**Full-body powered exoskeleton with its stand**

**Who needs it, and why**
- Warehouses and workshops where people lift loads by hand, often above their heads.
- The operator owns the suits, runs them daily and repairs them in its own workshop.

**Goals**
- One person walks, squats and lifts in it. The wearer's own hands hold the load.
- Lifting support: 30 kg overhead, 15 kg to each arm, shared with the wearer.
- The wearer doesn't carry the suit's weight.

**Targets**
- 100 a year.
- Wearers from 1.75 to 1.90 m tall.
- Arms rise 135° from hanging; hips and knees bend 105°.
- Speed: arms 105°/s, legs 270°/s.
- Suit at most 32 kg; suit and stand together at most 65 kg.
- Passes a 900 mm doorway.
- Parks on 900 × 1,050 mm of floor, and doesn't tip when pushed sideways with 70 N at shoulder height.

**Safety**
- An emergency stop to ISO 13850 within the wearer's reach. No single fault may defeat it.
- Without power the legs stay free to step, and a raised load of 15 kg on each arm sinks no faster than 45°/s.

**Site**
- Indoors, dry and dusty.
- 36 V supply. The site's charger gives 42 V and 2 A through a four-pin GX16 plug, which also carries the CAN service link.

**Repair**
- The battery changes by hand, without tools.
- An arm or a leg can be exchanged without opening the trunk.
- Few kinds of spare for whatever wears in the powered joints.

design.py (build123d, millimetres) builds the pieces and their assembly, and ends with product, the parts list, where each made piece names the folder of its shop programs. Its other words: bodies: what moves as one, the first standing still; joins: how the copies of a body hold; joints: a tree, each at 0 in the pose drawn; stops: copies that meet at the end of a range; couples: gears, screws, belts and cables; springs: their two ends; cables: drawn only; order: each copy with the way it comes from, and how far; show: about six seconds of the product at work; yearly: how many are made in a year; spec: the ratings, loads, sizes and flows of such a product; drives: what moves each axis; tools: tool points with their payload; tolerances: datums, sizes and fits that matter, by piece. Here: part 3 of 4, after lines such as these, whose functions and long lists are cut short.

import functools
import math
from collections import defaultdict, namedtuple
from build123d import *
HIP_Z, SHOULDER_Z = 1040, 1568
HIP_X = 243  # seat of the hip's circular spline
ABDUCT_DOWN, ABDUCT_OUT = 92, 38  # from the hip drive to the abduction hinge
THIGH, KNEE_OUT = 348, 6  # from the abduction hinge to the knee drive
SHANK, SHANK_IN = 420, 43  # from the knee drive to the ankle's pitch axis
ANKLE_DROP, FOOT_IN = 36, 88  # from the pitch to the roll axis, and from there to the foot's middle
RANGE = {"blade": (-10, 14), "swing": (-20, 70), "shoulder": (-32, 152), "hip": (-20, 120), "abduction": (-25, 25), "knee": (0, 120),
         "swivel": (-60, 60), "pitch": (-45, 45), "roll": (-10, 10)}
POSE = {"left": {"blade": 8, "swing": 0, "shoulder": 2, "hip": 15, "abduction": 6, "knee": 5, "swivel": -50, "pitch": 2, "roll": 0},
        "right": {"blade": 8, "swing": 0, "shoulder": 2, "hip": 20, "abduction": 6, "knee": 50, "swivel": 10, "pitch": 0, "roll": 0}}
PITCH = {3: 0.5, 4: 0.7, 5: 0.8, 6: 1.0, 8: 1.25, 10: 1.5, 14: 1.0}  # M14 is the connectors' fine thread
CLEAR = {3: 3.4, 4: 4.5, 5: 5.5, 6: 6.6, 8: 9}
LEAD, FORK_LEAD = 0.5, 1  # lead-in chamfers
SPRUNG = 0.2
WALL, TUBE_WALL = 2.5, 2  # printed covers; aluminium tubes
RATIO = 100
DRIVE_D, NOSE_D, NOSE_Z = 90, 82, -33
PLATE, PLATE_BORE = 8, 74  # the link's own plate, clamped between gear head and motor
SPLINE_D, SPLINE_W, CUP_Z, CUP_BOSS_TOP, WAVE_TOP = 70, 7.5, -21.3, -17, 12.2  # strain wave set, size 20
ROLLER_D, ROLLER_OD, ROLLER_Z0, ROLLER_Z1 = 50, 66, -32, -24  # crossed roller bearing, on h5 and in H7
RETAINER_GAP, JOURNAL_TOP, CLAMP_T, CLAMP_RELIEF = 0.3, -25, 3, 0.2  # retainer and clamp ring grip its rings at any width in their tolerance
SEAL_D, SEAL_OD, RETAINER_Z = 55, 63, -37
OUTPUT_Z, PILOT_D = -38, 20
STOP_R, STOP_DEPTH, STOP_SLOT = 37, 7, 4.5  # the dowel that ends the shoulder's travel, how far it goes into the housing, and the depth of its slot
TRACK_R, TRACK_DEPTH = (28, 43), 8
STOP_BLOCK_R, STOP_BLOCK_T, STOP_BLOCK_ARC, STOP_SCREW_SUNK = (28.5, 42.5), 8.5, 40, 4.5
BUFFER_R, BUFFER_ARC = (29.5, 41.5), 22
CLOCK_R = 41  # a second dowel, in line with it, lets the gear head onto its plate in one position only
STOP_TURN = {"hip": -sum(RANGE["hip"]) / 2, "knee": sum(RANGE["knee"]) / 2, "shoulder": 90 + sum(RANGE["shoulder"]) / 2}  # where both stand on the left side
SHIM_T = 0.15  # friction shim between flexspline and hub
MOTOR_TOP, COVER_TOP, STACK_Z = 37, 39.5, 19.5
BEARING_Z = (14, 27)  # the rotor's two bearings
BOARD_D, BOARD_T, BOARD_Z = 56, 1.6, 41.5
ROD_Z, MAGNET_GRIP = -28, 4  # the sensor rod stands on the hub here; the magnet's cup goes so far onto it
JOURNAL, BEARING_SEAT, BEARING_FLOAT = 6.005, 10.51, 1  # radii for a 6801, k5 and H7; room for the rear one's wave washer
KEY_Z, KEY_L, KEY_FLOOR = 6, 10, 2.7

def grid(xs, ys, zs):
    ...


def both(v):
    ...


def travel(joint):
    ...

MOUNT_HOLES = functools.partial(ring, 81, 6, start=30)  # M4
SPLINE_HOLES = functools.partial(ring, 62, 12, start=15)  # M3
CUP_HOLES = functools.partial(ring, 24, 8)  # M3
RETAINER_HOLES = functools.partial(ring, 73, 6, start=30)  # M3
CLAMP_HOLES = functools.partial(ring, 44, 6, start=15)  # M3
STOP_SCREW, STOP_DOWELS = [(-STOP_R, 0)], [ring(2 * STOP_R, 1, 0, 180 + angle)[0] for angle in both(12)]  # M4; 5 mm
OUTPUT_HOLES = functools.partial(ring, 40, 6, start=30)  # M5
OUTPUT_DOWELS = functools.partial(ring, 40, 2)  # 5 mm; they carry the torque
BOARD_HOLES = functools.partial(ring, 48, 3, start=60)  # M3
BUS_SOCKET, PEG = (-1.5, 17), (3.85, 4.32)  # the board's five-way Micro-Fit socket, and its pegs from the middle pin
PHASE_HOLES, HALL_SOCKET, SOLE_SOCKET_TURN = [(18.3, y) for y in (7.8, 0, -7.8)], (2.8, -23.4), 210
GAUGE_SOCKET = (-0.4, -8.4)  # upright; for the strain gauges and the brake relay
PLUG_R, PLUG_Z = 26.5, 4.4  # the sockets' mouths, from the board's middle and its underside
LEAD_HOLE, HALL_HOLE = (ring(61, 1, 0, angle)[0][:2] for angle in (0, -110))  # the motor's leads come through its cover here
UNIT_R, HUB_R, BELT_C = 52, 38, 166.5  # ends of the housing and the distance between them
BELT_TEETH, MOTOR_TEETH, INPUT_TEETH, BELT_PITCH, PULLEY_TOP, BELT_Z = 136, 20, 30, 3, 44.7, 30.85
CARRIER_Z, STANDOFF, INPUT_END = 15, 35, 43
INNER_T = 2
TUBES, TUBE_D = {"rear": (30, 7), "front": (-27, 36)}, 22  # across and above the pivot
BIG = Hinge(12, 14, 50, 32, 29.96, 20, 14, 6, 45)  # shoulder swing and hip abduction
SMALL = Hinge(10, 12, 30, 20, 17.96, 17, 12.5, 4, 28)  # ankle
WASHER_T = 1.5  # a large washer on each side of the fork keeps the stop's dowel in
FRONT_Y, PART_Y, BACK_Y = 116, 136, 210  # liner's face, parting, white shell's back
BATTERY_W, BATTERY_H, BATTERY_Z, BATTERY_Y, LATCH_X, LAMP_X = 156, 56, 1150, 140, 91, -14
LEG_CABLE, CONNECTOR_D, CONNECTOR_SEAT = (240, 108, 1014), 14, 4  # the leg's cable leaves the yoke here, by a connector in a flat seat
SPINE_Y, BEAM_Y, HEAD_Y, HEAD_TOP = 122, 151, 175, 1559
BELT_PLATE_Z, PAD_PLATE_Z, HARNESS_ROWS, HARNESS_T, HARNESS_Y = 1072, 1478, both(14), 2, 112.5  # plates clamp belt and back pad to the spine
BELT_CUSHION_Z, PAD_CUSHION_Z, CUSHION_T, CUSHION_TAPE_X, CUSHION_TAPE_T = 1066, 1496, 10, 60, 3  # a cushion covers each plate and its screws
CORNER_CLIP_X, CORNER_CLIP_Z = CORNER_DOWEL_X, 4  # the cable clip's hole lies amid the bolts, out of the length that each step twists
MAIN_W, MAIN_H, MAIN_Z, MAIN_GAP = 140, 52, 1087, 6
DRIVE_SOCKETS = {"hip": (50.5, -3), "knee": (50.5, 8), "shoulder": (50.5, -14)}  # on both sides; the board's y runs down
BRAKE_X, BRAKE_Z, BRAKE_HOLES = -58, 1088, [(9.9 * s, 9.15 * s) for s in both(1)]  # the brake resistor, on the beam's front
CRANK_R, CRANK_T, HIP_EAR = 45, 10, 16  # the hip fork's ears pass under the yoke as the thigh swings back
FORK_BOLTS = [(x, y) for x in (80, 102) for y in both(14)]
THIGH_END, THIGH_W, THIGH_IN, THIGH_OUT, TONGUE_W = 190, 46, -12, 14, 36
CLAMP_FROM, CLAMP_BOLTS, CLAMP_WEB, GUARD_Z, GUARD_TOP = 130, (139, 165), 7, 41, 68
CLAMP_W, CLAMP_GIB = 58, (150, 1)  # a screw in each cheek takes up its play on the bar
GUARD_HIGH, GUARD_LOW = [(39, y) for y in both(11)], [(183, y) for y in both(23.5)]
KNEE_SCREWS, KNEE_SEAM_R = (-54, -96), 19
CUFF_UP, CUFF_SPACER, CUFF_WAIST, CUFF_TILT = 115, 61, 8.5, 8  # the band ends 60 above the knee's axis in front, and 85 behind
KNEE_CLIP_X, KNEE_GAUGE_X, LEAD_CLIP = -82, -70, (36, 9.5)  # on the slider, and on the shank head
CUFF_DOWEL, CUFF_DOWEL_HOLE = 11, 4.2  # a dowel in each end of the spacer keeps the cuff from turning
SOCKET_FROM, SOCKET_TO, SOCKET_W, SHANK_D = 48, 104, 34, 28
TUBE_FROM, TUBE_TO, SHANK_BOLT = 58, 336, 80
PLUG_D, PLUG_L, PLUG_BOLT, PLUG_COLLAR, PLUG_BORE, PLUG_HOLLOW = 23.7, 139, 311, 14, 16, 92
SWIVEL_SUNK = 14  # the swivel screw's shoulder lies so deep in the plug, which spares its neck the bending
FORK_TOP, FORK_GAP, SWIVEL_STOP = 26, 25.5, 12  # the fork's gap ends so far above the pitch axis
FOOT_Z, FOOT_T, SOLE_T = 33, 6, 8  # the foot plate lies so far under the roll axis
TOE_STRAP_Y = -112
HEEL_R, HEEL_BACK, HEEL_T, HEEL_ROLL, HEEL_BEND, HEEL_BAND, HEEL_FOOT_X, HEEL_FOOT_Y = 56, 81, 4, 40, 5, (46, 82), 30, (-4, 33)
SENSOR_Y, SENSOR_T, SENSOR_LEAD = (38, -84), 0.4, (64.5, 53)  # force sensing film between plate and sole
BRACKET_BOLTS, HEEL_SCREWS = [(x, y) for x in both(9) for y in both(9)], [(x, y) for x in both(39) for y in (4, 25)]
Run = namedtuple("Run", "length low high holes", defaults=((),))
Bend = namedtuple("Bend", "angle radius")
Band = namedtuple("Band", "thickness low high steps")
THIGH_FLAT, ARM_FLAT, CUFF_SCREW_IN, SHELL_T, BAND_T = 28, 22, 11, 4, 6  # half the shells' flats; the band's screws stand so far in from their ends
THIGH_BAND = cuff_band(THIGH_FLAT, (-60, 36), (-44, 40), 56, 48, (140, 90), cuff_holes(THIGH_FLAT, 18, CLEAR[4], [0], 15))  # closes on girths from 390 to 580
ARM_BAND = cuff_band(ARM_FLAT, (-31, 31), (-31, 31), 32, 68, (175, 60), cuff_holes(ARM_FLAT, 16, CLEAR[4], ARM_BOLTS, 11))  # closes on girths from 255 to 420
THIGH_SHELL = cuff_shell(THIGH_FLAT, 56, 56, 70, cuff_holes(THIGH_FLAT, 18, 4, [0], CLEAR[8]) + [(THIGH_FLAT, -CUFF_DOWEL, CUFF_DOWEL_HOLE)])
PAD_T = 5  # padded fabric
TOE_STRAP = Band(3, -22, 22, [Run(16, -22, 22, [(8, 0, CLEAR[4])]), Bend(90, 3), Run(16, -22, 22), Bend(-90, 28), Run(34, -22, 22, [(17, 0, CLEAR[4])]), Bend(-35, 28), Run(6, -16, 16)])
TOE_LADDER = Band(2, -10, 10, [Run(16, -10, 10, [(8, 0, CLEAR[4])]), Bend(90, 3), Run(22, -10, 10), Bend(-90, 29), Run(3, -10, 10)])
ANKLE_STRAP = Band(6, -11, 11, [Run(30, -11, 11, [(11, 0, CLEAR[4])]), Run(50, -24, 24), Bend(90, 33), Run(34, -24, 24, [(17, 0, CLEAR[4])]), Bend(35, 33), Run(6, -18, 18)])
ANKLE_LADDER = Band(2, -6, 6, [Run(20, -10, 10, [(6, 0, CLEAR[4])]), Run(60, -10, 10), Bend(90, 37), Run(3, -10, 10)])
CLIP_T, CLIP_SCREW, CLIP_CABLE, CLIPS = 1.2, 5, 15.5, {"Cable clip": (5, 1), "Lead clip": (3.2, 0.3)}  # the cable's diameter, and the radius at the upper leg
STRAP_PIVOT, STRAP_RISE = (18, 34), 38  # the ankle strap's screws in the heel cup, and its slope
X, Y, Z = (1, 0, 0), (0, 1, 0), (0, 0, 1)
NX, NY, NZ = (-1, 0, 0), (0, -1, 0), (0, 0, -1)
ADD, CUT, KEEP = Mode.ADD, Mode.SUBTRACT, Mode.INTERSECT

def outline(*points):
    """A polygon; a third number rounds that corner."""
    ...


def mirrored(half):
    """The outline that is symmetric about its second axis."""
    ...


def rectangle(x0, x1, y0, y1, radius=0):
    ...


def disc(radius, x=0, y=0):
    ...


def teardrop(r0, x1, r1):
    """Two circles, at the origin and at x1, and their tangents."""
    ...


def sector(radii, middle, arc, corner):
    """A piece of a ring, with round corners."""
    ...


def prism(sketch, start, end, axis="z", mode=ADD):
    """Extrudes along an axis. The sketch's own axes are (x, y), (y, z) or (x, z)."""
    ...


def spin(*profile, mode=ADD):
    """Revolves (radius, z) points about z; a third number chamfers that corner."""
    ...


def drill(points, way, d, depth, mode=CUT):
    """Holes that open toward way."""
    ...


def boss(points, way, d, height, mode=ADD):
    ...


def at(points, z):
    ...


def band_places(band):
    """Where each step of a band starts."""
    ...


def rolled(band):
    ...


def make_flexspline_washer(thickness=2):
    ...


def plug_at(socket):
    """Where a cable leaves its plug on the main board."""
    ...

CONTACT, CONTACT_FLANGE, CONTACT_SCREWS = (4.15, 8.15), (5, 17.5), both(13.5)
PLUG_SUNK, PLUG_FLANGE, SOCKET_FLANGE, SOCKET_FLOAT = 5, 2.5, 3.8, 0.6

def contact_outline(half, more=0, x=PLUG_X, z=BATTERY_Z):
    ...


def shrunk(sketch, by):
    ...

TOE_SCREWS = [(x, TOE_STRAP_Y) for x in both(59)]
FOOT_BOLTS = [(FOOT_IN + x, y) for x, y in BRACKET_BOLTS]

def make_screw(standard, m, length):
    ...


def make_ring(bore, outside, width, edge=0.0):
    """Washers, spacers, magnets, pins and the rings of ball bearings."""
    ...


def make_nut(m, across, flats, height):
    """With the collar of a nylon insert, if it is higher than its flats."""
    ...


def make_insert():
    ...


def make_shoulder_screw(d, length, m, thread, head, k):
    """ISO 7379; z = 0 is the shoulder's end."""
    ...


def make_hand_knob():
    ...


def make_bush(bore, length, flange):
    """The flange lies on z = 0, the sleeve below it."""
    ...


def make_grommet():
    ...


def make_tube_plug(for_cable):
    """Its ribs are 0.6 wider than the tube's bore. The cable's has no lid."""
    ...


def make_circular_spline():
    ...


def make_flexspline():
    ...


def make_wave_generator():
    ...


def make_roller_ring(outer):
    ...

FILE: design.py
def make_lip_seal():
    r, out = SEAL_D / 2, SEAL_OD / 2
    with BuildPart() as seal:
        spin((r + 0.6, 0), (out, 0, 0.3), (out, 4), (out - 1, 4), (out - 1, 1), (r + 1.4, 1), (r + 0.9, 3.2), (r - 0.1, 2.8))
    return seal.part


def make_stator(outside, bore, coil):
    """The stack stands on z = 0, with the coils' ends beyond both faces."""
    with BuildPart() as stator:
        prism(disc(outside / 2), 0, 10)
        spin((bore / 2 + 1.3, -coil, 1), (outside / 2 - 2, -coil, 1), (outside / 2 - 2, 10 + coil, 1), (bore / 2 + 1.3, 10 + coil, 1))
        boss([(0, 0, 0)], Z, bore, 10, CUT)
        for z in (-coil, 10 + coil):
            with Locations((0, 0, z)), PolarLocations((outside + bore) / 4, 18):
                Box(12, 1, 1.5 * coil, mode=CUT)
    return stator.part


def make_rotor(outside, bore):
    with BuildPart() as rotor:
        spin((bore / 2, -2), (outside / 2, -2), (outside / 2, 12), (bore / 2, 12))
        with Locations((0, 0, 5)), PolarLocations(outside / 2, 20):
            Box(4, 0.5, 14, mode=CUT)
    return rotor.part


def make_key():
    with BuildSketch() as plan:
        SlotOverall(KEY_L, 3, rotation=90)
    with BuildPart() as key:
        prism(plan.sketch, 0, 3, "y")
    return key.part


def make_circlip():
    with BuildPart() as clip:
        prism(disc(5.9, -0.3), 0, 1)
        prism(disc(4.3), 0, 1, mode=CUT)
        prism(rectangle(3, 7, -0.7, 0.7), 0, 1, mode=CUT)
    return clip.part


def make_pulley(teeth, bore, flange, hub, screw):
    """HTD 3M for a 9 mm belt; the hub's end lies on z = 0 and the teeth below it. Its set screw comes from +y."""
    r = teeth * BELT_PITCH / (2 * math.pi) - 0.381
    with BuildSketch() as section:
        Circle(r)
        with PolarLocations(r - 0.3, teeth):
            Circle(0.98, mode=CUT)
    with BuildPart() as pulley:
        prism(section.sketch, -19, -8.7)
        for d, z0, z1 in ((hub, -7.5, 0), (flange, -8.7, -7.5), (flange, -20.2, -19)):
            prism(disc(d / 2), z0, z1)
        drill([(0, 0, 0)], Z, bore, 21)
        boss([(0, 0, -3.75)], Y, screw, hub, CUT)
    return pulley.part


def make_belt():
    """Drawn to the depth of its land; the teeth lie in the pulleys' grooves."""
    big, small = (n * BELT_PITCH / (2 * math.pi) for n in (INPUT_TEETH, MOTOR_TEETH))
    with BuildPart() as belt:
        prism(teardrop(big + 0.8, BELT_C, small + 0.8), -4.5, 4.5)
        prism(teardrop(big - 0.38, BELT_C, small - 0.38), -4.5, 4.5, mode=CUT)
    return belt.part


def make_standoff(length):
    with BuildSketch() as hexagon:
        RegularPolygon(2.75, 6, major_radius=False)
    with BuildPart() as standoff:
        prism(hexagon.sketch, 0, length)
        boss([(0, 0, 0)], NZ, 3, 4)
        drill([(0, 0, length)], Z, 3, min(8, length - 1))
    return standoff.part


def make_cell_pack():
    with BuildSketch() as cells:
        with Locations(*[(18.4 * (k - (n - 1) / 2), 15.9 * row) for row, n in ((-1, 7), (0, 6), (1, 7)) for k in range(n)]):
            Circle(9.1)
    with BuildPart() as pack:
        prism(cells.sketch, 0.5, 65.5)
        for z in (0, 65.5):  # nickel strips under their insulation, and the protection board
            prism(rectangle(-60, 60, -22, 22, 3), z, z + 0.5)
        prism(rectangle(-72, -63, -12, 12), 4, 60)
        prism(rectangle(-64, -54, -3, 3), 30, 34)
    return pack.part


def make_block(width, height, z0, z1):
    with BuildPart() as block:
        prism(rectangle(-width / 2, width / 2, -height / 2, height / 2, 1), z0, z1)
    return block.part


def make_battery_contact(plug):
    """XT60: the plug's nose goes 7 deep into the socket's shroud. Their chamfers catch it 1.5 off centre."""
    flange = (PLUG_SUNK - PLUG_FLANGE, PLUG_SUNK) if plug else (PART_Y - BATTERY_Y - SOCKET_FLANGE, PART_Y - BATTERY_Y)
    with BuildPart() as half:
        prism(contact_outline(CONTACT, 0, 0, 0), *((0, 12) if plug else (-15, 0)))
        prism(contact_outline(CONTACT_FLANGE, 0, 0, 0), *flange)
        drill(grid([0], CONTACT_SCREWS, flange[1:]), Z, 3.1 if plug else 4 + 2 * SOCKET_FLOAT, 4)
        prism(shrunk(rectangle(-3.2, 3.2, -7.2, 7.2, 1.5), 0.05) if plug else rectangle(-3.2, 3.2, -7.2, 7.2, 1.5), -7, 0, mode=ADD if plug else CUT)
        ends = half.faces().sort_by(Axis.Z)
        chamfer(*((ends[0].edges(), 1) if plug else (ends[-1].inner_wires()[0].edges(), LEAD)))
    return half.part


def make_limb_connector():
    """Both halves, mated; the fixed one's threaded body lies below z = 0."""
    r = CONNECTOR_D / 2
    with BuildPart() as pair:
        spin((2.6, -12), (r, -12, LEAD), (r, 0), (9, 0), (9, 2), (8, 2), (8, 9, LEAD), (7, 9), (7, 10), (8.5, 10, LEAD), (8.5, 22, 1), (5, 22), (4, 26), (2.6, 26))
    return pair.part


def make_brake_resistor():
    with BuildPart() as resistor:
        prism(mirrored([(14, 0), (14, 2), (6.8, 2), (6.8, 14, 3)]), -14, 14, "y")
        drill(at(BRAKE_HOLES, 2), Z, 3.2, 2)
    return resistor.part


def make_sole_sensor():
    """Its tail ends beside the foot plate, in the potted joint to the lead."""
    (heel, toe), (x, y) = SENSOR_Y, SENSOR_LEAD
    with BuildPart() as film:
        for plan in (disc(22, 0, heel), disc(22, 0, toe), rectangle(-5, 5, toe, heel), rectangle(0, x, y - 12, y - 2)):
            prism(plan, 0, SENSOR_T)
        prism(rectangle(x - 3.5, x + 3.5, y - 14, y, 1), -2, SENSOR_T + 2)
    return film.part


def make_clip(d, bend):
    leg = CLIP_CABLE - d / 2 - CLIP_T - bend
    return rolled(Band(CLIP_T, -5, 5, [Run(CLIP_CABLE, -5, 5, [(CLIP_SCREW, 0, 4.4)]), Bend(270, d / 2), Bend(-90, bend), Run(leg, -5, 5, [(leg - CLIP_SCREW, 0, 4.4)])]))


def make_cable_tie(r):
    with BuildPart() as tie:
        prism(teardrop(r + 1, r + 2, 2.6), -1.8, 1.8)
        prism(rectangle(-2.5, 2.5, r, r + 4.5), -2.5, 2.5)
        prism(teardrop(r, r + 2, 1.6), -3, 3, mode=CUT)
    return tie.part


def make_panel_part(d, head, height, depth):
    """A round switch, lamp or socket; the panel's face is z = 0."""
    with BuildPart() as part:
        spin((0, -depth), (d / 2, -depth), (d / 2, 0), (head / 2, 0), (head / 2, height, 0.6), (0.38 * head, height), (0.38 * head, height - 0.8), (0.3 * head, height - 0.8), (0.3 * head, height), (0, height))
    return part.part


def make_buckle():
    with BuildPart() as buckle:
        prism(mirrored([(24.5, -15.5, 3), (24.5, 15.5, 3)]), 0, 8)
        for x in both(19.5):
            prism(rectangle(x - 1.75, x + 1.75, -13, 13), 0, 8, mode=CUT)
        for y in both(17):
            prism(disc(6, 0, y), 0, 8, mode=CUT)
    return buckle.part


def make_belt_buckle(plug):
    """One half of a side-release buckle; x runs from the slot for its webbing toward the other half."""
    with BuildPart() as half:
        prism(rectangle(0, 22 if plug else 41, -22, 22, 3), 0, 8.5)
        for x in (4, 12)[:1 + plug]:
            prism(rectangle(x, x + 3.5, -19.3, 19.3), 0, 8.5, mode=CUT)
        for s in both(1):
            if plug:
                prism(outline((22, 15.5 * s), (22, 18.5 * s), (35, 18.5 * s), (35, 21.5 * s), (48, 16.5 * s), (48, 13.5 * s), (35, 15.5 * s)), 1.7, 6.8)
            else:
                prism(rectangle(14, 28, 15 * s, 23 * s), 0, 8.5, mode=CUT)
        prism(*((rectangle(22, 46, -3, 3), 1.7, 6.8) if plug else (rectangle(11, 41, -19, 19), 1.5, 7)), mode=ADD if plug else CUT)
    return half.part


def make_ladder_lock():
    with BuildPart() as lock:
        prism(rectangle(-17, 17, -15.5, 15.5, 3), 0, 6)
        for x in (-10, 0, 10):
            prism(rectangle(x - 2.5, x + 2.5, -13, 13), 0, 6, mode=CUT)
    return lock.part


def make_cuff_tape(band):
    """The loop side runs along the whole inner end, up to the shell; the hook side, in the outer end, grips it anywhere. They are drawn as one"""
    tip, wrap, side = band.steps[:3]
    return rolled(Band(1, -50, 0, [Run(tip.length, -50, 0), Bend(wrap.angle, wrap.radius + BAND_T), Run(side.length - 13, -50, 0)]))


def make_cuff_strap(patch, seam):
    """Elastic webbing, from the hook patch under the belt to its seam on the thigh cuff. It stretches to twice its length in a squat."""
    section = Plane.YZ * rectangle(-19, 19, 0, 2)
    with BuildPart() as strap:
        loft([place * Pos(x, 0, 0) * section for place, x in ((patch, -30), (patch, 30), (seam, -24), (seam, 24))], ruled=True)
    return strap.part


def make_cuff_gauge():
    with BuildPart() as carrier:
        prism(sector((CUFF_WAIST, CUFF_WAIST + 1), 0, 240, 0.3), 17, 29)
    return carrier.part


def make_ratchet(ladder, end):
    """With its ladder, which runs into it at end, and that ladder's tail."""
    strap = end * band_places(ladder)[-1].inverse() * rolled(ladder)
    with BuildPart() as ratchet:
        prism(outline((-16, 0), (16, 0), (16, 7), (28, 15, 1), (26, 18, 1), (4, 15, 6), (-16, 9, 3)), -13, 13, "y")
        prism(outline((-15, 3), (-15, 5), (-58, 12), (-58, 10)), -10, 10, "y")
        add(strap)
        drill([(0, 0, 0)], NZ, 4, 8)
    return ratchet.part


# ================================================================ the pieces
PIECES, MAKERS = {}, {}
AL, AL7, SHEET, STEEL = "aluminium 6061-T6", "aluminium 7075-T6", "aluminium 5052-H32", "mild steel S235"
SILVER, DARK, BLACK = "aluminium", "#3b3b40 anodised aluminium", "#1d1d20 anodised aluminium"
WHITE, GREY, CLOTH, PALE = "#f1f0ea paint", "#66666b paint", "#19191b fabric", "#c3c4bf fabric"


def made(material, finish, *names, **more):
    for name in names:
        folder = name.lower().replace(" ", "_")
        PIECES[name], MAKERS[name] = {"folder": folder, "material": material, "finish": finish, **more}, globals()["make_" + folder]


def bought(name, what, maker, *sizes, **more):
    PIECES[name], MAKERS[name] = {"bought": what, **more}, functools.partial(maker, *sizes)
    return name


def thread(male, d, pitch, start, end):
    return {"male": male, "d": d, "pitch": pitch, "from": list(start), "to": list(end)}


made(AL, DARK, "Gear housing", "Motor housing", "Motor cover", "Input carrier", "Motor can", "Swing lug", "Arm bar", "Link tube", "Pelvic corner", "Dock block",
     "Hip fork", "Thigh bar", "Shank head", "Shank tube", "Cuff spacer")
made(AL, SILVER, "Hub cap", "Link block", "End block", "Ferrule", "Shoulder arm", "Thigh clamp")
made(AL, WHITE, "Shoulder housing")
made(AL, BLACK, "Spine head")
made(AL7, SILVER, "Output hub", "Rotor carrier", "Stop block", "Thigh slider")
made(AL7, DARK, "Bearing retainer", "Spine", "Pelvic beam", "Hip plate", "Hip crank", "Ankle plug", "Ankle fork", "Ankle cross", "Foot bracket", "Foot plate")
made(SHEET, SILVER, "Inner plate")
made(SHEET, BLACK, "Block lid", "Arm shell", "Thigh shell", "Harness plate")
made("alloy steel 42CrMo4", "blackened steel", "Rotor shaft", "Input shaft", "Motor shaft", "Blade pin", "Dock pin")
made("acetal (POM)", "white plastic", "Magnet cup")
made("stainless steel 304", "stainless steel", "Flexspline washer")
made(STEEL, "#232326 paint", "Base plate", "Post", "Post flange", "Cradle")
made("ABS", WHITE, "Spine shell", "Yoke shell", "Left corner shell", "Right corner shell", "Left hip shell", "Right hip shell", "Thigh cover", "Knee cover")
made("ABS", GREY, "Shoulder cover", "Battery latch")
made("ABS V0", GREY, "Battery lid")
made("ABS", "#4b4b4e paint", "Spine liner", "Yoke liner", "Left side liner", "Right side liner")
made("ABS", "#3f72c4 paint", "Thigh guard")
made("ABS", "#c9cbd0 paint", "Belt lid")
made("ABS", "#222224 plastic", "Slot insert", "Hip cap", "Battery bay", "Control case", "Control lid")
made("ABS V0", "#222224 plastic", "Battery case")
made(SHEET, BLACK, "Heel cup")
made("fabric", CLOTH, "Back pad", "Waist belt", "Belt strap", "Brace strap", "Seat strap", "Thigh strap", "Arm band", "Thigh band", "Toe strap", "Ankle strap")
made("fabric", PALE, "Left shoulder strap", "Right shoulder strap", "Chest strap", "Strap tail", "Strap loop")
made("foam", "#19191b foam", "Sole")  # dense EVA, as under a work shoe
made("FR4", "green", "Driver board", "Main board", "Brake board")
made("alloy steel 42CrMo4", "blackened steel", "Clamp ring")
made("TPU", "#c8872a plastic", "Stop buffer")
made(AL, SILVER, "Connector bush")
made(SHEET, "#7f9fd8 anodised aluminium", "Badge plate")
made("fabric", CLOTH, "Cushion")  # spacer knit

REDUCER = "strain wave reducer, cup component set 20, 100 to 1, 40 N m"
bought("Circular spline", REDUCER, make_circular_spline, material="cast iron", finish="grey steel", grams=130)
bought("Flexspline", REDUCER, make_flexspline, material="alloy steel", finish="bright steel", grams=56)
bought("Wave generator", REDUCER, make_wave_generator, material="bearing steel", finish="bright steel", grams=84)
bought("Friction shim", "diamond-coated friction shim 16 x 32 x 0.15, eight holes", make_flexspline_washer, SHIM_T, material="steel", finish="nickel", grams=0.6)
for part, outer, grams in (("outer", True, 44), ("inner", False, 36)):
    bought(f"Roller bearing {part} ring", "crossed roller bearing 50 x 66 x 8, 7.2 kN", make_roller_ring, outer, material="bearing steel", finish="ground steel", grams=grams)
for size, bore, inner, shield, outside in ((6801, 12, 14.9, 15.4, 21), (688, 8, 10.6, 11.04, 16)):
    bought(f"Bearing {size} inner ring", f"BEARING {size}", make_ring, bore, inner, 5)
    bought(f"Bearing {size} outer ring", f"BEARING {size}", make_ring, shield, outside, 5, 0.3)
for joint, what, stator, rotor, grams in (("Leg", "frameless torque motor 70 x 10, bore 40, 0.75 N m, 48 V 14.4 A, Hall sensors", (70, 51, 5), (49.8, 40), (195, 72)),
                                          ("Arm", "frameless torque motor 60 x 10, bore 33, 0.5 N m, 48 V 5.5 A, Hall sensors", (60, 43, 4.5), (41.8, 33), (140, 54))):
    bought(f"{joint} motor stator", what, make_stator, *stator, material="laminated silicon steel and copper", finish="copper", grams=grams[0])
    bought(f"{joint} motor rotor", what, make_rotor, *rotor, material="steel ring with neodymium magnets", finish="nickel", grams=grams[1])
bought("Lip seal", "rotary shaft seal 55 x 63 x 4, NBR", make_lip_seal, material="rubber NBR", finish="black rubber", grams=4)
bought("Key", "parallel key 3 x 3 x 10, DIN 6885 A", make_key, material="steel C45", finish="bright steel", grams=0.7)
bought("Circlip", "external circlip 9 x 1, DIN 471", make_circlip, material="spring steel", finish="blackened steel", grams=0.3, flexible=True)
ROD = {"Leg": 65, "Arm": 75.5}
for joint, length in ROD.items():
    bought(f"{joint} sensor rod", f"ground stainless rod 3 x {length}", make_ring, 0, 3, length, 0.3, material="stainless steel 304", finish="bright steel", grams=4)

bought("Angle magnet", "encoder magnet 6 x 2.5, N35SH, diametrically magnetised", make_ring, 0, 6, 2.5, 0.3, material="neodymium magnet", finish="nickel", grams=0.5)
bought("Board spacer", "nylon spacer M3, 6 x 2", make_ring, 3.2, 6, 2, material="PA6", finish="white plastic", grams=0.1)
for name, length in (("Long standoff", STANDOFF), ("Short standoff", MAIN_GAP)):
    bought(name, f"hexagon standoff M3 x {length}, male and female", make_standoff, length, material="brass", finish="brass", grams=0.2 * length,
           threads=[thread(True, 3, 0.5, (0, 0, 0), (0, 0, -4)), thread(False, 3, 0.5, (0, 0, length), (0, 0, length - min(8, length - 1)))])
for name, teeth, bore, flange, hub, screw, grams in (("Input pulley", INPUT_TEETH, 8, 32, 20, 4, 24), ("Motor pulley", MOTOR_TEETH, 6, 23, 14, 3, 11)):
    bought(name, f"flanged HTD 3M pulley with one set screw, {teeth} teeth, bore {bore}", make_pulley, teeth, bore, flange, hub, screw, material="aluminium 6061", finish="aluminium", grams=grams,
           threads=[thread(False, screw, PITCH[screw], (0, hub / 2, -3.75), (0, bore / 2, -3.75))])
bought("Timing belt", f"timing belt round-tooth 3 mm, 9 wide, endless, {BELT_TEETH * BELT_PITCH} long, {BELT_TEETH} teeth", make_belt, material="rubber", finish="black rubber", grams=8, flexible=True)
bought("Bush 6", "flanged plain bush 6 x 8 x 4, flange 12, plastic", make_bush, 6, 4, 12, material="acetal (POM)", finish="dark grey plastic", grams=0.6)
for bore, length, flange, grams in ((10, 7, 18, 2.9), (12, 12, 20, 4.9), (16, 12, 24, 6.4)):  # they bear 250 MPa at rest and 140 turning slowly
    bought(f"Bush {bore}", f"flanged composite bush {bore} x {bore + 2} x {length}, flange {flange}", make_bush, bore, length, flange, material="mild steel strip with sintered bronze and PTFE lining",
           finish="grey steel", grams=grams)
for name, length, r in (("Cable tie", 140, SHANK_D / 2), ("Short tie", 100, CUFF_WAIST)):
    bought(name, f"nylon cable tie 3.6 x {length}, black", make_cable_tie, r, material="PA6", finish="black plastic", grams=0.5, flexible=True)
bought("Grommet", f"rubber grommet for a 12 mm hole, 12 x 8, {INNER_T} mm panel", make_grommet, material="rubber", finish="black rubber", grams=1, flexible=True)
for name, sizes in CLIPS.items():
    bought(name, f"nylon P-clip {sizes[0]} mm, 10 wide, M4, black", make_clip, *sizes, material="PA6", finish="black plastic", grams=0.6, flexible=True)
for name, sold_as, for_cable in (("Tube plug", "tube end plug", False), ("Tube grommet", "push-in cable grommet", True)):
    bought(name, f"rubber {sold_as} with ribs, for tube dia. {TUBE_D} x {TUBE_WALL}", make_tube_plug, for_cable, material="rubber", finish="black rubber", grams=2, flexible=True)
for name, d, length, m, long, head, k, grams in (("Hinge screw", 12, 50, 10, 16, 18, 9, 68), ("Ankle screw", 10, 30, 8, 13, 16, 7, 33), ("Swivel screw", 10, 30, 8, 13, 16, 7, 33),
                                                 ("Latch screw", 4, 4, 3, 4, 7, 3, 1.4)):
    bought(name, f"shoulder screw {d} x {length}, M{m}, ISO 7379, 12.9", make_shoulder_screw, d, length, m, long, head, k, material="alloy steel 12.9", finish="zinc steel", grams=grams,
           threads=[thread(True, m, PITCH[m], (0, 0, 0), (0, 0, -long))])
for m, across, hexagon, height in ((4, 7, 3.2, 5), (6, 10, 5.2, 7), (8, 13, 6.8, 9.2), (10, 16, 8.4, 11.4)):
    bought(f"Lock nut M{m}", f"ISO10511 M{m}", make_nut, m, across, hexagon, height)
for name, m, bore, outside in (("Shim 12", 12, 13, 30), ("Shim 10", 10, 10.5, 25), ("Nut washer 12", 10, 10.5, 30), ("Nut washer 10", 8, 8.4, 25)):
    bought(name, f"large or penny washer M{m}, {outside} x {WASHER_T}, black zinc steel", make_ring, bore, outside, WASHER_T, material="steel", finish="blackened steel", grams=round(0.0092 * (outside ** 2 - bore ** 2), 1))
for name, bore, outside, fitted, free, newtons in (("Wave washer 10", 10.5, 18, 0.5, 1.6, 500), ("Wave washer 16", 16.5, 24, 0.5, 1.6, 200), ("Bearing spring", 16, 20.6, BEARING_FLOAT, 2, 30),
                                                   ("Latch spring", 4.2, 7.6, 0.5, 1, 20)):
    bought(name, f"wave spring washer {bore} x {outside}, {free} high, {newtons} N at {fitted}", make_ring, bore, outside, fitted + SPRUNG, material="spring steel", finish="blackened steel",
           grams=round(0.003 * (outside ** 2 - bore ** 2), 1), flexible=True)
bought("Hand knob", "star knob 32 with steel stud M8 x 20", make_hand_knob, material="PA6", finish="black plastic", grams=24, threads=[thread(True, 8, PITCH[8], (0, 0, 0), (0, 0, -20))])
bought("Pin washer", "large or penny washer M6, 25 x 1.5, zinc steel", make_ring, 6.4, 25, 1.5, material="steel", finish="zinc steel", grams=5)
bought("Insert", "INSERT M3x4", make_insert)
bought("Cell pack", "lithium-ion pack 10S2P 18650, 36 V 6 Ah 30 A, with protection board and thermistor", make_cell_pack, material="lithium-ion cells", finish="#3d6fb0 plastic", grams=960)
bought("Battery plug", "flanged XT60 panel plug, 60 A", make_battery_contact, True, material="PA6", finish="yellow plastic", grams=5)
bought("Battery socket", "flanged XT60 panel socket, 60 A", make_battery_contact, False, material="PA6", finish="yellow plastic", grams=5)
bought("Brake resistor", "wirewound resistor in an aluminium case, 4.7 ohm, 25 W", make_brake_resistor, material="aluminium", finish="#c9a545 anodised aluminium", grams=14)
bought("Limb connector", "push-pull circular connector pair, 5 pins, 10 A, for 5 mm cable, with a panel socket M14 x 1", make_limb_connector, material="brass", finish="nickel", grams=28,
       threads=[thread(True, CONNECTOR_D, 1, (0, 0, 0), (0, 0, -12))])
bought("Charge lamp", "LED 3 mm green, in a clip", make_panel_part, 3.2, 4.4, 1, 4, material="PC", finish="#58d040 plastic", grams=0.3)
PANEL = {"Power button": ("push button 19 mm, latching, blue lit, 36 V 2 A", 19, 22, 2, 24, "#2545e0 plastic", 20), "Service socket": ("circular connector GX16, 4 pins, with cap", 16, 21, 4, 14, "black plastic", 14),
         "Stop button": ("emergency stop button 16 mm, latching, 2 NC with direct opening, 36 V 1 A", 16, 21, 6, 18, "#c0281e plastic", 13), "Mode button": ("push button 12 mm, 36 V 1 A", 12, 15, 3, 18, "#2b6cc0 plastic", 6)}
for name, (what, d, head, height, depth, finish, grams) in PANEL.items():
    bought(name, what, make_panel_part, d, head, height, depth, material="PA6", finish=finish, grams=grams, threads=[thread(True, d, 1, (0, 0, 0), (0, 0, -12))])
for d in (12, CONNECTOR_D, 16, 19):
    bought(f"Panel nut M{d}", f"panel nut M{d} x 1", make_nut, d, d + 3, 2.5, 2.5, material="brass", finish="nickel", grams=2, threads=[thread(False, d, 1, (0, 0, 0), (0, 0, 2.5))])
bought("Display", "OLED display module 1.3 inch, 5 V", make_block, 44, 24, -4, 0, material="glass", finish="#a8adb0 plastic", grams=6)
bought("Sole sensor", "thin-film foot force sensor, heel and forefoot pads 44 mm, 2 kN, with lead", make_sole_sensor, material="PET", finish="black plastic", grams=4)
bought("Link gauge", "semiconductor strain gauge full bridge, 1 kohm, sealed on a carrier 12 x 32, with lead", make_block, 12, 32, 0, 1, material="PET", finish="#b5792a plastic", grams=1)
bought("Cuff gauge", "semiconductor strain gauge full bridge, 1 kohm, sealed on a carrier 12 x 36 for round bars, with lead", make_cuff_gauge, material="PET", finish="#b5792a plastic", grams=1, flexible=True)
for part, plug in (("plug", True), ("socket", False)):
    bought(f"Belt buckle {part}", f"side-release buckle for 38 mm webbing, {part} half", make_belt_buckle, plug, material="acetal (POM)", finish="black plastic", grams=7)
bought("Ladder lock", "ladder lock for 25 mm webbing", make_ladder_lock, material="acetal (POM)", finish="black plastic", grams=4)
for part, band in (("Thigh", THIGH_BAND), ("Arm", ARM_BAND)):
    bought(f"{part} tape", f"sew-on hook-and-loop tape 50 wide, both sides, for the {part.lower()} cuff", make_cuff_tape, band, material="fabric", finish=CLOTH, grams=3, flexible=True)
bought("Hook patch", "sew-on hook tape 38 x 60", make_block, 60, 38, 0, 1, material="fabric", finish=CLOTH, grams=0.8, flexible=True)
bought("Cushion tape", "hook-and-loop tape 16 x 80, sew-on hook side and self-adhesive loop side", make_block, 16, 80, 0, CUSHION_TAPE_T, material="fabric", finish=CLOTH, grams=1, flexible=True)
bought("Chest buckle", "flat chest buckle for 25 mm webbing", make_buckle, material="acetal (POM)", finish="black plastic", grams=8)
for name, ladder, end, length in (("Toe ratchet", TOE_LADDER, Pos(14, 0, 3) * Rot(0, 0, 180), 170), ("Ankle ratchet", ANKLE_LADDER, Pos(14, 0, 5) * Rot(0, 180, 0), 215)):
    bought(name, f"ratchet buckle with ladder strap 20 x {length}", make_ratchet, ladder, end, material="PA6", finish="black plastic", grams=28, threads=[thread(False, 4, 0.7, (0, 0, 0), (0, 0, 8))])
# Screws that have no lock nut go in with medium threadlocker; the M3 in the gear heads are class 12.9. Flange screws clamp fabric.
SCREW_NAMES = {"ISO4762": "Cap screw", "ISO7380": "Button screw", "ISO7380-2": "Flange screw", "ISO10642": "Countersunk screw", "ISO4026": "Set screw", "TAPPING": "Tapping screw"}
CAP, BUTTON, FLANGED, SUNK, SET, TAPPING = SCREW_NAMES

# ================================================================ places, bodies and the order of assembly
PLACES, BODIES = defaultdict(list), defaultdict(list, frame=[])
JOINS, JOINTS, STOPS, COUPLES, DRIVES, TOOLS, CABLES, SPRINGS = [], [], [], [], [], [], [], []
OVER = Rot(180, 0, 0)


def point(frame, p=(0, 0, 0)):
    return [round(v, 3) for v in (frame * Pos(*p)).position]


def heading(frame, way):
    return [round(v, 6) for v in (frame * Pos(*way)).position - frame.position]


def along(frame, p, way):
    return frame * Plane(p, z_dir=way).location


def placed(kind, place, body):
    PLACES[kind].append(place)
    BODIES[body].append(name := f"{kind}-{len(PLACES[kind])}")
    return name


def join(a, b, how):
    JOINS.append([a, b, how])
    return a


class Bench:
    """The steps of one sub-assembly. Places and ways are given in its frame."""

    def __init__(self, name, frame=Location(), body="frame"):
        self.name, self.frame, self.body, self.steps = name, frame, body, []

    def on(self, frame, body=None):
        """The same bench, working in another frame."""
        other = Bench(self.name, frame, body or self.body)
        other.steps = self.steps
        return other

    def step(self, names, way, travel, **more):
        if isinstance(way, list):
            more["path"] = [heading(self.frame, move) for move in way]
        elif way and self.steps:
            more.update({"from": heading(self.frame, way), "travel": travel})
        self.steps.append({"put": names, **more})

    def put(self, kind, place=Location(), way=Z, travel=150, body=None, **more):
        name = placed(kind, self.frame * place, body or self.body)
        self.step([name], way, travel, **more)
        return name

    def fit(self, group, way=Z, travel=150):
        self.steps.append({"group": group.name, "steps": group.steps})
        self.step(["@" + group.name], way, travel)

    def many(self, kind, points, way, travel=60, path=None):
        names = [placed(kind, along(self.frame, p, way), self.body) for p in points]
        self.step(names, path or way, travel)
        return names

    def screws(self, standard, m, length, points, way=Z, above=0, path=None):
        """above: how far the heads lie off the points."""
        size = f"{m}x{length}" if standard == TAPPING else f"M{m}x{length}"
        what, more = f"{standard} {size}", {}
        if standard == FLANGED:
            what, more = f"flanged button head screw M{m} x {length}, flange 9.4", {"material": "steel", "finish": "blackened steel", "grams": 0.8 + 0.08 * length, "threads": [thread(True, m, PITCH[m], (0, 0, 0), (0, 0, -length))]}
        kind = bought(f"{SCREW_NAMES[standard]} {size}", what, make_screw, standard, m, length, **more)
        return self.many(kind, [Vector(p) + Vector(way) * above for p in points], way, length + 40, path)

    def dowels(self, d, length, feet, way, into):
        kind = bought(f"Dowel {d}x{length}", f"hardened dowel pin {d} m6 x {length}, steel, ISO 8734", make_ring, 0, d, length, 0.3, material="hardened steel, 60 HRC", finish="ground steel",
                      grams=round(0.00617 * d * d * length, 1))
        return [join(name, into, "press") if into else name for name in self.many(kind, feet, way, length + 30)]

    def dowel(self, d, length, foot, way, into=None):
        return self.dowels(d, length, [foot], way, into)[0]

    def clip(self, p, toward, way, kind="Cable clip"):
        """A cable clip with its screw at p. Gives the point that the cable passes."""
        (d, bend), place = CLIPS[kind], Plane(p, x_dir=toward, z_dir=way).location * Pos(-CLIP_SCREW, 0, 0)
        self.put(kind, place, way, 40)
        self.on(self.frame * place).screws(BUTTON, 4, 8, [(CLIP_SCREW, 0, CLIP_T + d / 2 - bend)])
        return point(place, (CLIP_CABLE, 0, CLIP_T + d / 2))

    def bearing(self, kind, z, way, inner_body, bonded_in=None):
        outer, inner = (placed(f"{kind} {part} ring", self.frame * Pos(0, 0, z), body) for part, body in (("outer", self.body), ("inner", inner_body)))
        self.step([outer, inner], way, 60)
        if bonded_in:
            join(outer, bonded_in, "glue")
        return inner

    def bushes(self, bore, lug, z0, z1):
        return [join(self.many(f"Bush {bore}", [(0, 0, z)], way, 50)[0], lug, "press") for z, way in ((z1, Z), (z0, NZ))]

    def pivot(self, size):
        """The shoulder screw and nut of a passive hinge; the frame's z runs along it. The shoulder ends short of the nut, which so sets the friction."""
        h = size.width / 2
        self.put(f"Shim {size.pin}", Pos(0, 0, h), Z, 20)
        self.put("Hinge screw" if size is BIG else "Ankle screw", Pos(0, 0, WASHER_T - h), Z, size.width + 25)
        self.many(f"Nut washer {size.pin}", [(0, 0, -h)], NZ, 25)
        self.many("Lock nut M10" if size is BIG else "Lock nut M8", [(0, 0, -h - WASHER_T)], NZ, 25)

    def harness_plate(self, z, screws, cloth, cushion_z):
        """Clamps the cloth to the spine. The cushion goes over it on hook-and-loop, and pulls off for washing."""
        self.put("Harness plate", Pos(0, HARNESS_Y, z) * Rot(90, 0, 0), NY, 40)
        self.screws(FLANGED, 4, 20, screws, NY, above=SPINE_Y - HARNESS_Y + HARNESS_T)
        face = Pos(0, FRONT_Y - PAD_T, cushion_z) * Rot(90, 0, 0)
        tapes = [join(self.put("Cushion tape", face * Pos(x, 0, 0), NY, 20), cloth, "sew") for x in both(CUSHION_TAPE_X)]
        cushion = self.put("Cushion", face * Pos(0, 0, CUSHION_TAPE_T), [(0, -4, 0), (0, 0, 150)])
        for tape in tapes:
            join(tape, cushion, "glue")

    def panel(self, kind, p, way, wall):
        self.many(kind, [p], way)
        self.many(f"Panel nut M{PANEL[kind][1]}", [Vector(p) - Vector(way) * wall], tuple(-v for v in way))


def axis_of(side, name, parent, child, frame, way, stop, **more):
    """stop: a dowel or block, and what it meets at both ends or at each."""
    span = [limit - POSE[side][name] for limit in RANGE[name]]
    JOINTS.append({"name": f"{side} {name}", "type": "hinge", "on": parent, "moves": child, "at": point(frame), "axis": heading(frame, way), "range": span, **more})
    STOPS.extend({"joint": f"{side} {name}", "at": limit, "between": [stop[0], met]} for limit, met in zip(span, (stop[1], stop[-1])))


def slide(name, p, way, length, stops, **more):
    JOINTS.append({"name": name, "type": "slide", "on": "frame", "moves": name, "at": list(p), "axis": list(way), "range": [0, length], **more})
    STOPS.extend({"joint": name, "at": limit, "between": list(pair)} for limit, pair in zip((0, length), stops))


def spindle(name, parent, frame):
    JOINTS.append({"name": name, "type": "hinge", "on": parent, "moves": name, "at": point(frame), "axis": heading(frame, Z)})


def cable(d, *through, finish="black rubber"):
    """Each point is (body, frame, place, way)."""
    CABLES.append({"d": d, "finish": finish, "through": [[body, point(frame, p), heading(frame, Vector(way).normalized())] for body, frame, p, way in through]})


def gear_head(name, limb, case, body, output, output_body, stop_turn):
    # Eight M3 at 4 kN on a diamond shim hold 180 N m; the reducer's peak is 82.
    bench = Bench(f"{name} gear head", case * Rot(0, 0, stop_turn), body)
    turning = bench.on(output, output_body)
    housing = bench.put("Gear housing")
    bench.dowel(4, 10, (CLOCK_R, 0, -6), Z, housing)
    stop, *_ = bench.dowels(5, 16, at(STOP_DOWELS if limb == "Leg" else [(STOP_R, 0)], NOSE_Z + STOP_DEPTH), NZ, housing)
    bench.bearing("Roller bearing", ROLLER_Z0, NZ, output_body)
    retainer = bench.put("Bearing retainer", way=NZ)
    bench.screws(SUNK, 3, 10, RETAINER_HOLES(RETAINER_Z), NZ)
    join(bench.put("Lip seal", Pos(0, 0, RETAINER_Z), NZ), retainer, "press")
    flange = Bench(f"{name} output", output, output_body)
    hub = flange.put("Output hub")
    flange.dowels(5, 16, OUTPUT_DOWELS(OUTPUT_Z + 8), NZ, hub)
    turning.fit(flange, NZ)
    turning.put("Clamp ring")
    turning.screws(SUNK, 3, 8, CLAMP_HOLES(JOURNAL_TOP + CLAMP_T))
    if limb == "Leg":
        stop = bench.put("Stop block", way=NZ)
        bench.screws(CAP, 4, 14, at(STOP_SCREW, RETAINER_Z - STOP_BLOCK_T + STOP_SCREW_SUNK), NZ)
    turning.put("Friction shim", Pos(0, 0, CUP_Z - SHIM_T))
    flexspline = turning.put("Flexspline")
    turning.put("Flexspline washer", Pos(0, 0, CUP_BOSS_TOP))
    turning.screws(CAP, 3, 12, CUP_HOLES(CUP_BOSS_TOP + 2))
    bench.put("Circular spline")
    bench.screws(CAP, 3, 12, SPLINE_HOLES(SPLINE_W))
    rod = join(turning.put(f"{limb} sensor rod", Pos(0, 0, ROD_Z)), hub, "press")
    return bench, flexspline, rod, stop


def buffers(bench, disc_, joint, sense):
    """Bonds them into the ends of a crank's track. Gives the one for each end of the range; sense: the way that the crank turns."""
    reach = (travel(joint) + STOP_BLOCK_ARC + BUFFER_ARC) / 2
    return [join(bench.put("Stop buffer", Pos(0, 0, OUTPUT_Z - TRACK_DEPTH) * Rot(0, 0, -sense * angle), travel=30), disc_, "glue") for angle in both(reach)]


def wave_generator(bench, shaft, rotor):
    bench.put("Key", Pos(0, KEY_FLOOR, KEY_Z), [(0, 4, 0), (0, 0, -40)], body=rotor)
    generator = bench.put("Wave generator", way=NZ, body=rotor)
    join(bench.put("Circlip", Pos(0, 0, -1), NZ, 30, body=rotor), shaft, "snap")
    return generator


def electronics(bench, limb, rod, output, output_body, z):
    target = Bench(f"{output_body} magnet", output * Pos(0, 0, ROD_Z + ROD[limb]), output_body)
    cup = join(target.put("Magnet cup"), rod, "press")
    join(target.put("Angle magnet"), cup, "press")
    bench.fit(target, Z, 30)
    bench.many("Board spacer", BOARD_HOLES(z - 2), Z)
    bench.put("Driver board", Pos(0, 0, z), Z, 40)
    bench.screws(BUTTON, 3, 8, BOARD_HOLES(z + BOARD_T))


def motor_turn(side, joint):
    """The motor shares the gear head's six screws, and stands as near upright as they allow."""
    return Rot(0, 0, SIDES[side] * (STOP_TURN[joint] % 60))


def leg_drive(bench, side, joint, output, output_body, sense):
    """Clamps the bench's plate between a gear head and a motor. sense: the joint's axis along the drive's z."""
    name, case, body = f"{side} {joint}", bench.frame * motor_turn(side, joint), bench.body
    rotor = f"{name} rotor"
    head, flexspline, rod, stop = gear_head(name, "Leg", bench.frame, body, output, output_body, SIDES[side] * STOP_TURN[joint])
    bench, motor, spinner = bench.on(case), Bench(f"{name} motor", case, body), Bench(f"{name} rotor set", case, rotor)
    housing = motor.put("Motor housing")
    stator = join(motor.put("Leg motor stator", Pos(0, 0, STACK_Z)), housing, "glue")
    shaft = spinner.put("Rotor shaft")
    carrier = join(spinner.put("Rotor carrier"), shaft, "press")
    magnets = join(spinner.put("Leg motor rotor", Pos(0, 0, STACK_Z)), carrier, "glue")
    for z, way, bonded_in in zip(BEARING_Z, (NZ, Z), (housing, None)):  # the front bearing locates the rotor; the rear one floats under a wave washer
        join(spinner.on(case, body).bearing("Bearing 6801", z, way, rotor, bonded_in), shaft, "press")
    motor.fit(spinner)
    motor.put("Bearing spring", Pos(0, 0, BEARING_Z[1] + 5))
    cover = motor.put("Motor cover")
    for bush in motor.many("Bush 6", at([LEAD_HOLE, HALL_HOLE], COVER_TOP), Z):  # they guard the motor's leads
        join(bush, cover, "press")
    generator = wave_generator(motor, shaft, rotor)
    bench.fit(head, NZ)
    bench.fit(motor)
    bench.screws(CAP, 4, 45, MOUNT_HOLES(COVER_TOP))
    electronics(bench, "Leg", rod, output, output_body, BOARD_Z)
    spindle(rotor, body, case)
    COUPLES.append({"follows": rotor, "drive": name, "ratio": -RATIO * sense, "between": [generator, flexspline], "unit": True})
    # 0.75 N m through 100 to 1 gives 52 N m; the reducer is rated 40, and 82 at the peak. The motor turns 5200 rpm on 36 V; the reducer bears 6500.
    DRIVES.append({"joint": name, "by": [stator, magnets], "rated": 40, "peak": 82, "speed": 310, "brake": False})
    m, top = (body, case), BOARD_Z + BOARD_T
    for x, y in PHASE_HOLES:
        cable(1.8, *[(*m, (LEAD_HOLE[0], y / 4, z), Z) for z in (34.5, 42.5)], (*m, ((LEAD_HOLE[0] + x) / 2, 0.62 * y, top + 5.7), (-1, y / 16, 0)), (*m, (x, y, top), NZ), finish="red rubber")
    cable(2, *[(*m, (*HALL_HOLE, z), Z) for z in (34.5, 40)], (*m, (-3, -34, top + 2.5), X), (*m, (HALL_SOCKET[0], -PLUG_R, top + 1.5), Y))
    return stop


def bus_plug(body, frame, side, z):
    """The last stretch of a drive's cable. On the right side the socket faces forward, and the cable goes round the board."""
    way_round = [((-36, 0, z + 6), Y), ((-20, 38, z + 6), (1, 0.6, 0))] if side == "right" else []
    return [(body, frame, p, way) for p, way in way_round + [((BUS_SOCKET[0], PLUG_R, z + PLUG_Z), NY)]]


def cuff(bench, limb, shell, band, screws):
    """The bench's frame lies on the middle of the shell's outside, with z into the cuff."""
    flat = shell.steps[2].length / 2
    bench.put(f"{limb} shell", Pos(-flat, 0, 0) * band_places(shell)[2].inverse(), Z, 60)
    bench.screws(BUTTON, *screws, [(s - flat, w, SHELL_T) for s, w, d in shell.steps[2].holes if d == CLEAR[screws[0]]])
    sewn = Bench(f"{bench.body} band", bench.frame * Pos(-flat, 0, SHELL_T) * band_places(band)[4].inverse(), bench.body)
    strap = sewn.put(f"{limb} band")
    join(sewn.put(f"{limb} tape", Pos(0, band.high - 5, -1), Y), strap, "sew")
    bench.fit(sewn, Z, 80)
    bench.screws(FLANGED, 4, 8, [(s - flat, w, 8) for s, w, d in shell.steps[2].holes if d == 4])
    return strap


INTO_CUFF = Plane((0, 0, 0), x_dir=Y, z_dir=NZ).location
SIDES = {"left": 1, "right": -1}
LIMB = {side: Rot(0, 0, 90 - 90 * s) * Rot(0, 90, 0) for side, s in SIDES.items()}  # x down the limb, z outward
WORLD = Location()


def hip_frames(side):
    case = Pos(SIDES[side] * HIP_X, 0, HIP_Z)
    return case, case * Rot(-POSE[side]["hip"], 0, 0)


def binding(side, part, place, buckle, band):
    """A strap of the foot, with its ratchet screwed on."""
    bench = Bench(f"{side} {part.lower()} binding", place, f"{side} foot")
    bench.put(f"{part} strap")
    bench = bench.on(place * buckle)
    bench.put(f"{part} ratchet")
    bench.screws(FLANGED, 4, 10, [(0, 0, 0.5 - band.thickness)], NZ)
    return bench


def build_foot(side, foot):
    s, body = SIDES[side], f"{side} foot"
    top = foot * Pos(-s * FOOT_IN, 0, -FOOT_Z)
    bench = Bench(body, top, body)
    lying = lambda z, t: Pos(0, 0, z - t) if s > 0 else Pos(0, 0, z) * Rot(0, 180, 0)
    plate = bench.put("Foot plate", lying(0, FOOT_T))
    join(bench.put("Sole sensor", lying(-FOOT_T, SENSOR_T), NZ), plate, "glue")
    join(bench.put("Sole", lying(-FOOT_T, SOLE_T), NZ), plate, "glue")
    bench.put("Heel cup")
    bench.screws(SUNK, 4, 10, at(HEEL_SCREWS, HEEL_T))
    way = (0, -math.cos(math.radians(STRAP_RISE)), math.sin(math.radians(STRAP_RISE)))
    toe = Pos(-s * 67, TOE_STRAP_Y, 0) * Rot(0, 0, 90 - 90 * s)
    instep = Plane((-s * HEEL_R, *STRAP_PIVOT), x_dir=way, z_dir=(s, 0, 0)).location * Pos(-11, 0, 0)
    bench.fit(binding(side, "Toe", top * toe, band_places(TOE_STRAP)[4] * Pos(17, 0, TOE_STRAP.thickness), TOE_STRAP))
    bench.screws(FLANGED, 4, 8, at(TOE_SCREWS, TOE_LADDER.thickness))
    bench.fit(binding(side, "Ankle", top * instep, band_places(ANKLE_STRAP)[3] * Pos(17, 0, 0) * OVER, ANKLE_STRAP), way)
    for x, standard, length, grip in ((-s, FLANGED, 16, ANKLE_STRAP.thickness - 1), (s, BUTTON, 12, ANKLE_LADDER.thickness)):
        bench.screws(standard, 4, length, [(x * (HEEL_R - grip), *STRAP_PIVOT)], (-x, 0, 0))
        bench.many("Lock nut M4", [(x * (HEEL_R + HEEL_T), *STRAP_PIVOT)], (x, 0, 0), 20)
    bracket = bench.on(foot).put("Foot bracket")
    bench.screws(BUTTON, 5, 14, [(s * x, y, -FOOT_T) for x, y in FOOT_BOLTS], NZ)
    return bench, bracket, top

def build_leg(side, suit, hip_stop, yoke_clip):
    s, pose, limb = SIDES[side], POSE[side], LIMB[side]
    hip_body, thigh_body, shank_body, fork_body, cross_body = (f"{side} {part}" for part in ("hip link", "thigh", "shank", "ankle fork", "ankle cross"))
    case, hip = hip_frames(side)
    hinge = hip * Pos(s * ABDUCT_OUT, 0, -ABDUCT_DOWN)
    thigh = hinge * Rot(0, -s * pose["abduction"], 0)
    knee = thigh * Pos(s * KNEE_OUT, 0, -THIGH)
    shank = knee * Rot(pose["knee"], 0, 0)
    ankle = shank * Pos(-s * SHANK_IN, 0, -SHANK)
    swivel = ankle * Rot(0, 0, s * pose["swivel"])
    pitch = swivel * Rot(pose["pitch"], 0, 0)
    roll = pitch * Pos(0, 0, -ANKLE_DROP)
    foot = roll * Rot(0, -s * pose["roll"], 0)

    # thigh with its knee drive and covers
    upper = Bench(thigh_body, thigh * limb, thigh_body)
    bar = upper.put("Thigh bar")
    hip_bush, _ = upper.on(thigh * Rot(-90, 0, 0)).bushes(12, bar, -BIG.lug / 2, BIG.lug / 2)
    lower = Bench(f"{side} knee unit", knee * limb, thigh_body)
    slider = lower.put("Thigh slider", Location() if s > 0 else Pos(0, 0, PLATE) * OVER)
    join(lower.put("Link gauge", Pos(KNEE_GAUGE_X, 0, 0) * OVER, NZ), slider, "glue")
    post = Bench(f"{side} cuff post", knee * limb * Pos(-CUFF_UP, 0, -CUFF_SPACER) * Rot(0, 0, s * CUFF_TILT), thigh_body)
    spacer = post.put("Cuff spacer")
    for z, way in ((6, NZ), (CUFF_SPACER - 6, Z)):
        post.dowel(4, 10, (-CUFF_DOWEL, 0, z), way, spacer)
    join(post.put("Cuff gauge", way=X, travel=40), spacer, "glue")
    join(post.put("Short tie", Pos(0, 0, CUFF_SPACER - 24), None, in_place="tied"), spacer, "tie")
    lower.fit(post, NZ)
    lower.screws(CAP, 8, 20, [(-CUFF_UP, 0, PLATE)])
    knee_stop = leg_drive(lower, side, "knee", shank * limb, shank_body, s)
    head = Bench(f"{side} shank head", shank * limb, shank_body)
    knee_buffers = buffers(head, head.put("Shank head"), "knee", s)
    lower.fit(head, NZ)
    lower.on(shank * limb, shank_body).screws(BUTTON, 5, 18, OUTPUT_HOLES(OUTPUT_Z - CRANK_T), NZ)
    lead_clip = lower.on(shank * limb, shank_body).clip((LEAD_CLIP[0], -s * LEAD_CLIP[1], OUTPUT_Z - CRANK_T), (0, -s, 0), NZ, "Lead clip")
    knee_clip = lower.clip((KNEE_CLIP_X, 0, PLATE), (0, s, 0), Z)
    lower.put("Knee cover")
    lower.screws(CAP, 4, 40, grid(KNEE_SCREWS, [0], [PLATE]), above=33)
    upper.fit(lower)
    upper.put("Thigh clamp")
    upper.screws(CAP, 6, 25, grid(CLAMP_BOLTS, [0], [THIGH_OUT + CLAMP_WEB]))
    for way in both(1):
        upper.screws(SET, 5, 5, [(CLAMP_GIB[0], way * (THIGH_W / 2 + 5), CLAMP_GIB[1])], (0, way, 0))
    thigh_clip = upper.clip((sum(CLAMP_BOLTS) / 2, 0, THIGH_OUT + CLAMP_WEB), (0, s, 0), Z)
    upper.put("Thigh cover")
    upper.put("Thigh guard")
    upper.screws(CAP, 4, 45, at(GUARD_HIGH, GUARD_Z), above=10)
    upper.screws(CAP, 4, 18, at(GUARD_LOW, GUARD_Z), above=10)
    cuff(upper.on(post.frame * INTO_CUFF), "Thigh", THIGH_SHELL, THIGH_BAND, (8, 16))

    # ankle and foot
    low = Bench(f"{side} ankle", swivel, fork_body)
    fork = low.put("Ankle fork")
    _, swivel_bush = low.bushes(10, fork, FORK_GAP, FORK_TOP + 13)
    plugged = Bench(f"{side} ankle plug", ankle * Pos(0, 0, FORK_TOP + 14), shank_body)
    swivel_stop = plugged.dowel(5, 16, (0, SWIVEL_STOP, 11), NZ, plugged.put("Ankle plug"))
    low.fit(plugged)
    wave = low.put("Wave washer 10", Pos(0, 0, FORK_GAP - 1.5), NZ, body=shank_body)
    low.put("Swivel screw", Pos(0, 0, FORK_TOP + 14 + SWIVEL_SUNK) * OVER, NZ, body=shank_body)
    crossed = Bench(cross_body, pitch, cross_body)
    cross = crossed.put("Ankle cross")
    pitch_bush, _ = crossed.on(pitch * Rot(0, 90, 0)).bushes(10, cross, -SMALL.lug / 2, SMALL.lug / 2)
    roll_bush, _ = crossed.on(roll * Rot(90, 0, 0)).bushes(10, cross, -SMALL.lug / 2, SMALL.lug / 2)
    low.fit(crossed, NZ)
    pitch_stop = low.on(pitch, cross_body).dowel(SMALL.stop_d, SMALL.stop_l, (-s * SMALL.stop_l / 2, 0, SMALL.stop_r), (s, 0, 0))
    low.on(swivel * Rot(0, -s * 90, 0)).pivot(SMALL)
    shoe, bracket, sole = build_foot(side, foot)
    low.on(foot).fit(shoe, NZ, 200)
    roll_stop = low.on(roll, cross_body).dowel(SMALL.stop_d, SMALL.stop_l, (0, SMALL.stop_l / 2, -SMALL.stop_r), NY)
    low.on(foot * Rot(90, 0, 0), f"{side} foot").pivot(SMALL)
    strut = upper.on(shank * limb, shank_body)
    tube = strut.put("Shank tube", Pos(0, 0, -SHANK_IN), X)
    for x in (150, 290):  # they hold the sole sensor's lead
        join(strut.put("Cable tie", Plane((x, 0, -SHANK_IN), x_dir=Z, z_dir=(-s, 0, 0)).location, X, 220), tube, "tie")
    strut.fit(low, X)
    for x, half, length in ((SHANK_BOLT, SOCKET_W / 2, 45), (PLUG_BOLT, SHANK_D / 2, 35)):
        strut.screws(BUTTON, 6, length, [(x, -s * half, -SHANK_IN)], (0, -s, 0))
        strut.many("Lock nut M6", [(x, s * half, -SHANK_IN)], (0, s, 0), 20)

    # hip link, and the leg on it
    link = Bench(hip_body, hip * limb, hip_body)
    hip_buffers = buffers(link, link.put("Hip crank"), "hip", -s)
    clevis = link.put("Hip fork")
    link.screws(BUTTON, 6, 20, at(FORK_BOLTS, OUTPUT_Z - CRANK_T), NZ)
    suit.on(hip * limb).fit(link, [(0, 0, -9), (200, 0, 0)])
    suit.on(hip * limb, hip_body).screws(BUTTON, 5, 18, OUTPUT_HOLES(OUTPUT_Z - CRANK_T), NZ)
    suit.on(thigh * limb).fit(upper, [(45, 0, 0), (0, 0, 300)])
    abduct_stop = suit.on(thigh, thigh_body).dowel(BIG.stop_d, BIG.stop_l, (-s * BIG.stop_r, BIG.stop_l / 2, 0), NY)
    suit.on(hinge * Rot(90, 0, 0), hip_body).pivot(BIG)

    axis_of(side, "hip", "frame", hip_body, case, NX, (hip_stop, *hip_buffers))
    axis_of(side, "abduction", hip_body, thigh_body, hinge, (0, -s, 0), (abduct_stop, clevis), holds_by=[hip_bush, clevis], after={f"{side} hip": 55})
    axis_of(side, "knee", thigh_body, shank_body, knee, X, (knee_stop, *knee_buffers))
    axis_of(side, "swivel", shank_body, fork_body, ankle, (0, 0, s), (swivel_stop, fork), holds_by=[wave, swivel_bush])
    axis_of(side, "pitch", fork_body, cross_body, swivel, X, (pitch_stop, fork), holds_by=[pitch_bush, fork], after={f"{side} hip": 30})
    axis_of(side, "roll", cross_body, f"{side} foot", roll, (0, -s, 0), (roll_stop, bracket), holds_by=[roll_bush, bracket])

    t, k, sh, f = (thigh_body, thigh * limb), (thigh_body, knee * limb), (shank_body, shank * limb), (f"{side} foot", sole)
    w = lambda p, way: ("frame", WORLD, (s * p[0], p[1], p[2]), (s * way[0], way[1], way[2]))
    cable(5, w(plug_at(DRIVE_SOCKETS["hip"]), Y), w((80, 190, 1090), X), w((130, 186, 1090), X), w((252, 150, 1085), (1, -1, 0)), w((284, 70, 1068), (0.1, -1, -0.2)),
          *bus_plug("frame", case * limb * motor_turn(side, "hip"), side, BOARD_Z))
    cable(5, w(plug_at(DRIVE_SOCKETS["knee"]), Y), w((80, 190, 1076), X), *[w((CORNER_CLIP_X + x, *yoke_clip[1:]), X) for x in (-18, 18)], w((222, 166, 1044), (0.7, -1, -0.8)),
          *[w((*LEG_CABLE[:2], LEG_CABLE[2] + z), NZ) for z in (14, -26)], w((250, 135, 905), (0.1, 0.3, -1)),
          (*t, (120, s * 110, 10), (-0.3, -s, 0.2)), (*t, (62, s * 34, 21), (0.1, -s, 0)), (*t, (95, s * 12, 28), X), (*t, thigh_clip, X),
          (*t, (THIGH_END - 6, *thigh_clip[1:]), X), (*k, (-148, s * 32, 19), (-0.2, s, 0)), (*k, (-128, s * 72, 16), X), (*k, (-106, s * 32, 12), (-0.2, -s, 0)),  # this loop has 85 to spare, for the thigh's setting
          (*k, (KNEE_CLIP_X - 6, *knee_clip[1:]), X), (*k, (KNEE_CLIP_X + 4, *knee_clip[1:]), X), (*k, (-62, s * 16, 32), Z), (*k, (-47, s * 20, 48), (1, 0.6, 0)),
          *[(*k, (-20, 38, 48), (1, 0.6, 0))] * (s > 0), *bus_plug(*k, side, BOARD_Z))
    # The sole's lead crosses the knee on its axis, between a tie on the cuff's spacer and a clip on the shank, so that its length doesn't change.
    p = (thigh_body, post.frame)
    cable(3, (thigh_body, knee * limb * Rot(0, 0, SOLE_SOCKET_TURN), (PLUG_R, 0, BOARD_Z + 3), X), *[(*k, (-41, -2, 43), (-0.3, 1, 0))] * (s < 0), (*k, (-58, -s * 16, 42), (-1, 0, -0.5)),
          (*k, (-80, -s * 22, 8), (-0.4, 0, -1)), (*p, (CUFF_WAIST + 2, 0, CUFF_SPACER - 24), NZ), (*k, (-80, 0, -54), X), (*k, (0, 0, -57), (1, -s * 0.2, 0)),
          *[(*sh, (x, *lead_clip[1:]), X) for x in (LEAD_CLIP[0] - 5, SOCKET_TO - 12)], (*sh, (118, -s * 16, -34), (1, s * 0.4, 0.7)), (*sh, (146, 0, -27), X), (*sh, (310, 0, -27), X),
          (*sh, (350, s * 50, -16), (0.3, s, 0)), (*sh, (400, s * 115, -22), X), (*f, (s * 76, 86, 14), (-s * 0.3, -0.6, -1)),  # this loop is for the ankle and the shank's setting
          (*f, (s * SENSOR_LEAD[0], SENSOR_LEAD[1], -FOOT_T), NY))
    for start, x, aside in (((*k, (KNEE_GAUGE_X, -s * 15, -1.5), (0, -s, 0)), KNEE_GAUGE_X, 1), ((*p, (CUFF_WAIST - 1, -s * 7, 28), Z), KNEE_GAUGE_X - 16, -1)):
        cable(2, start, (*k, (x, -s * 27, 9), Z), (*k, (-52, -s * (21 + aside), 48), (1, s * 0.2, 0.4)), (*k, (-12, GAUGE_SOCKET[1] + aside, 58), X), (*k, (GAUGE_SOCKET[0], GAUGE_SOCKET[1] + aside, BOARD_Z + 6), NZ))
    return post.frame * INTO_CUFF
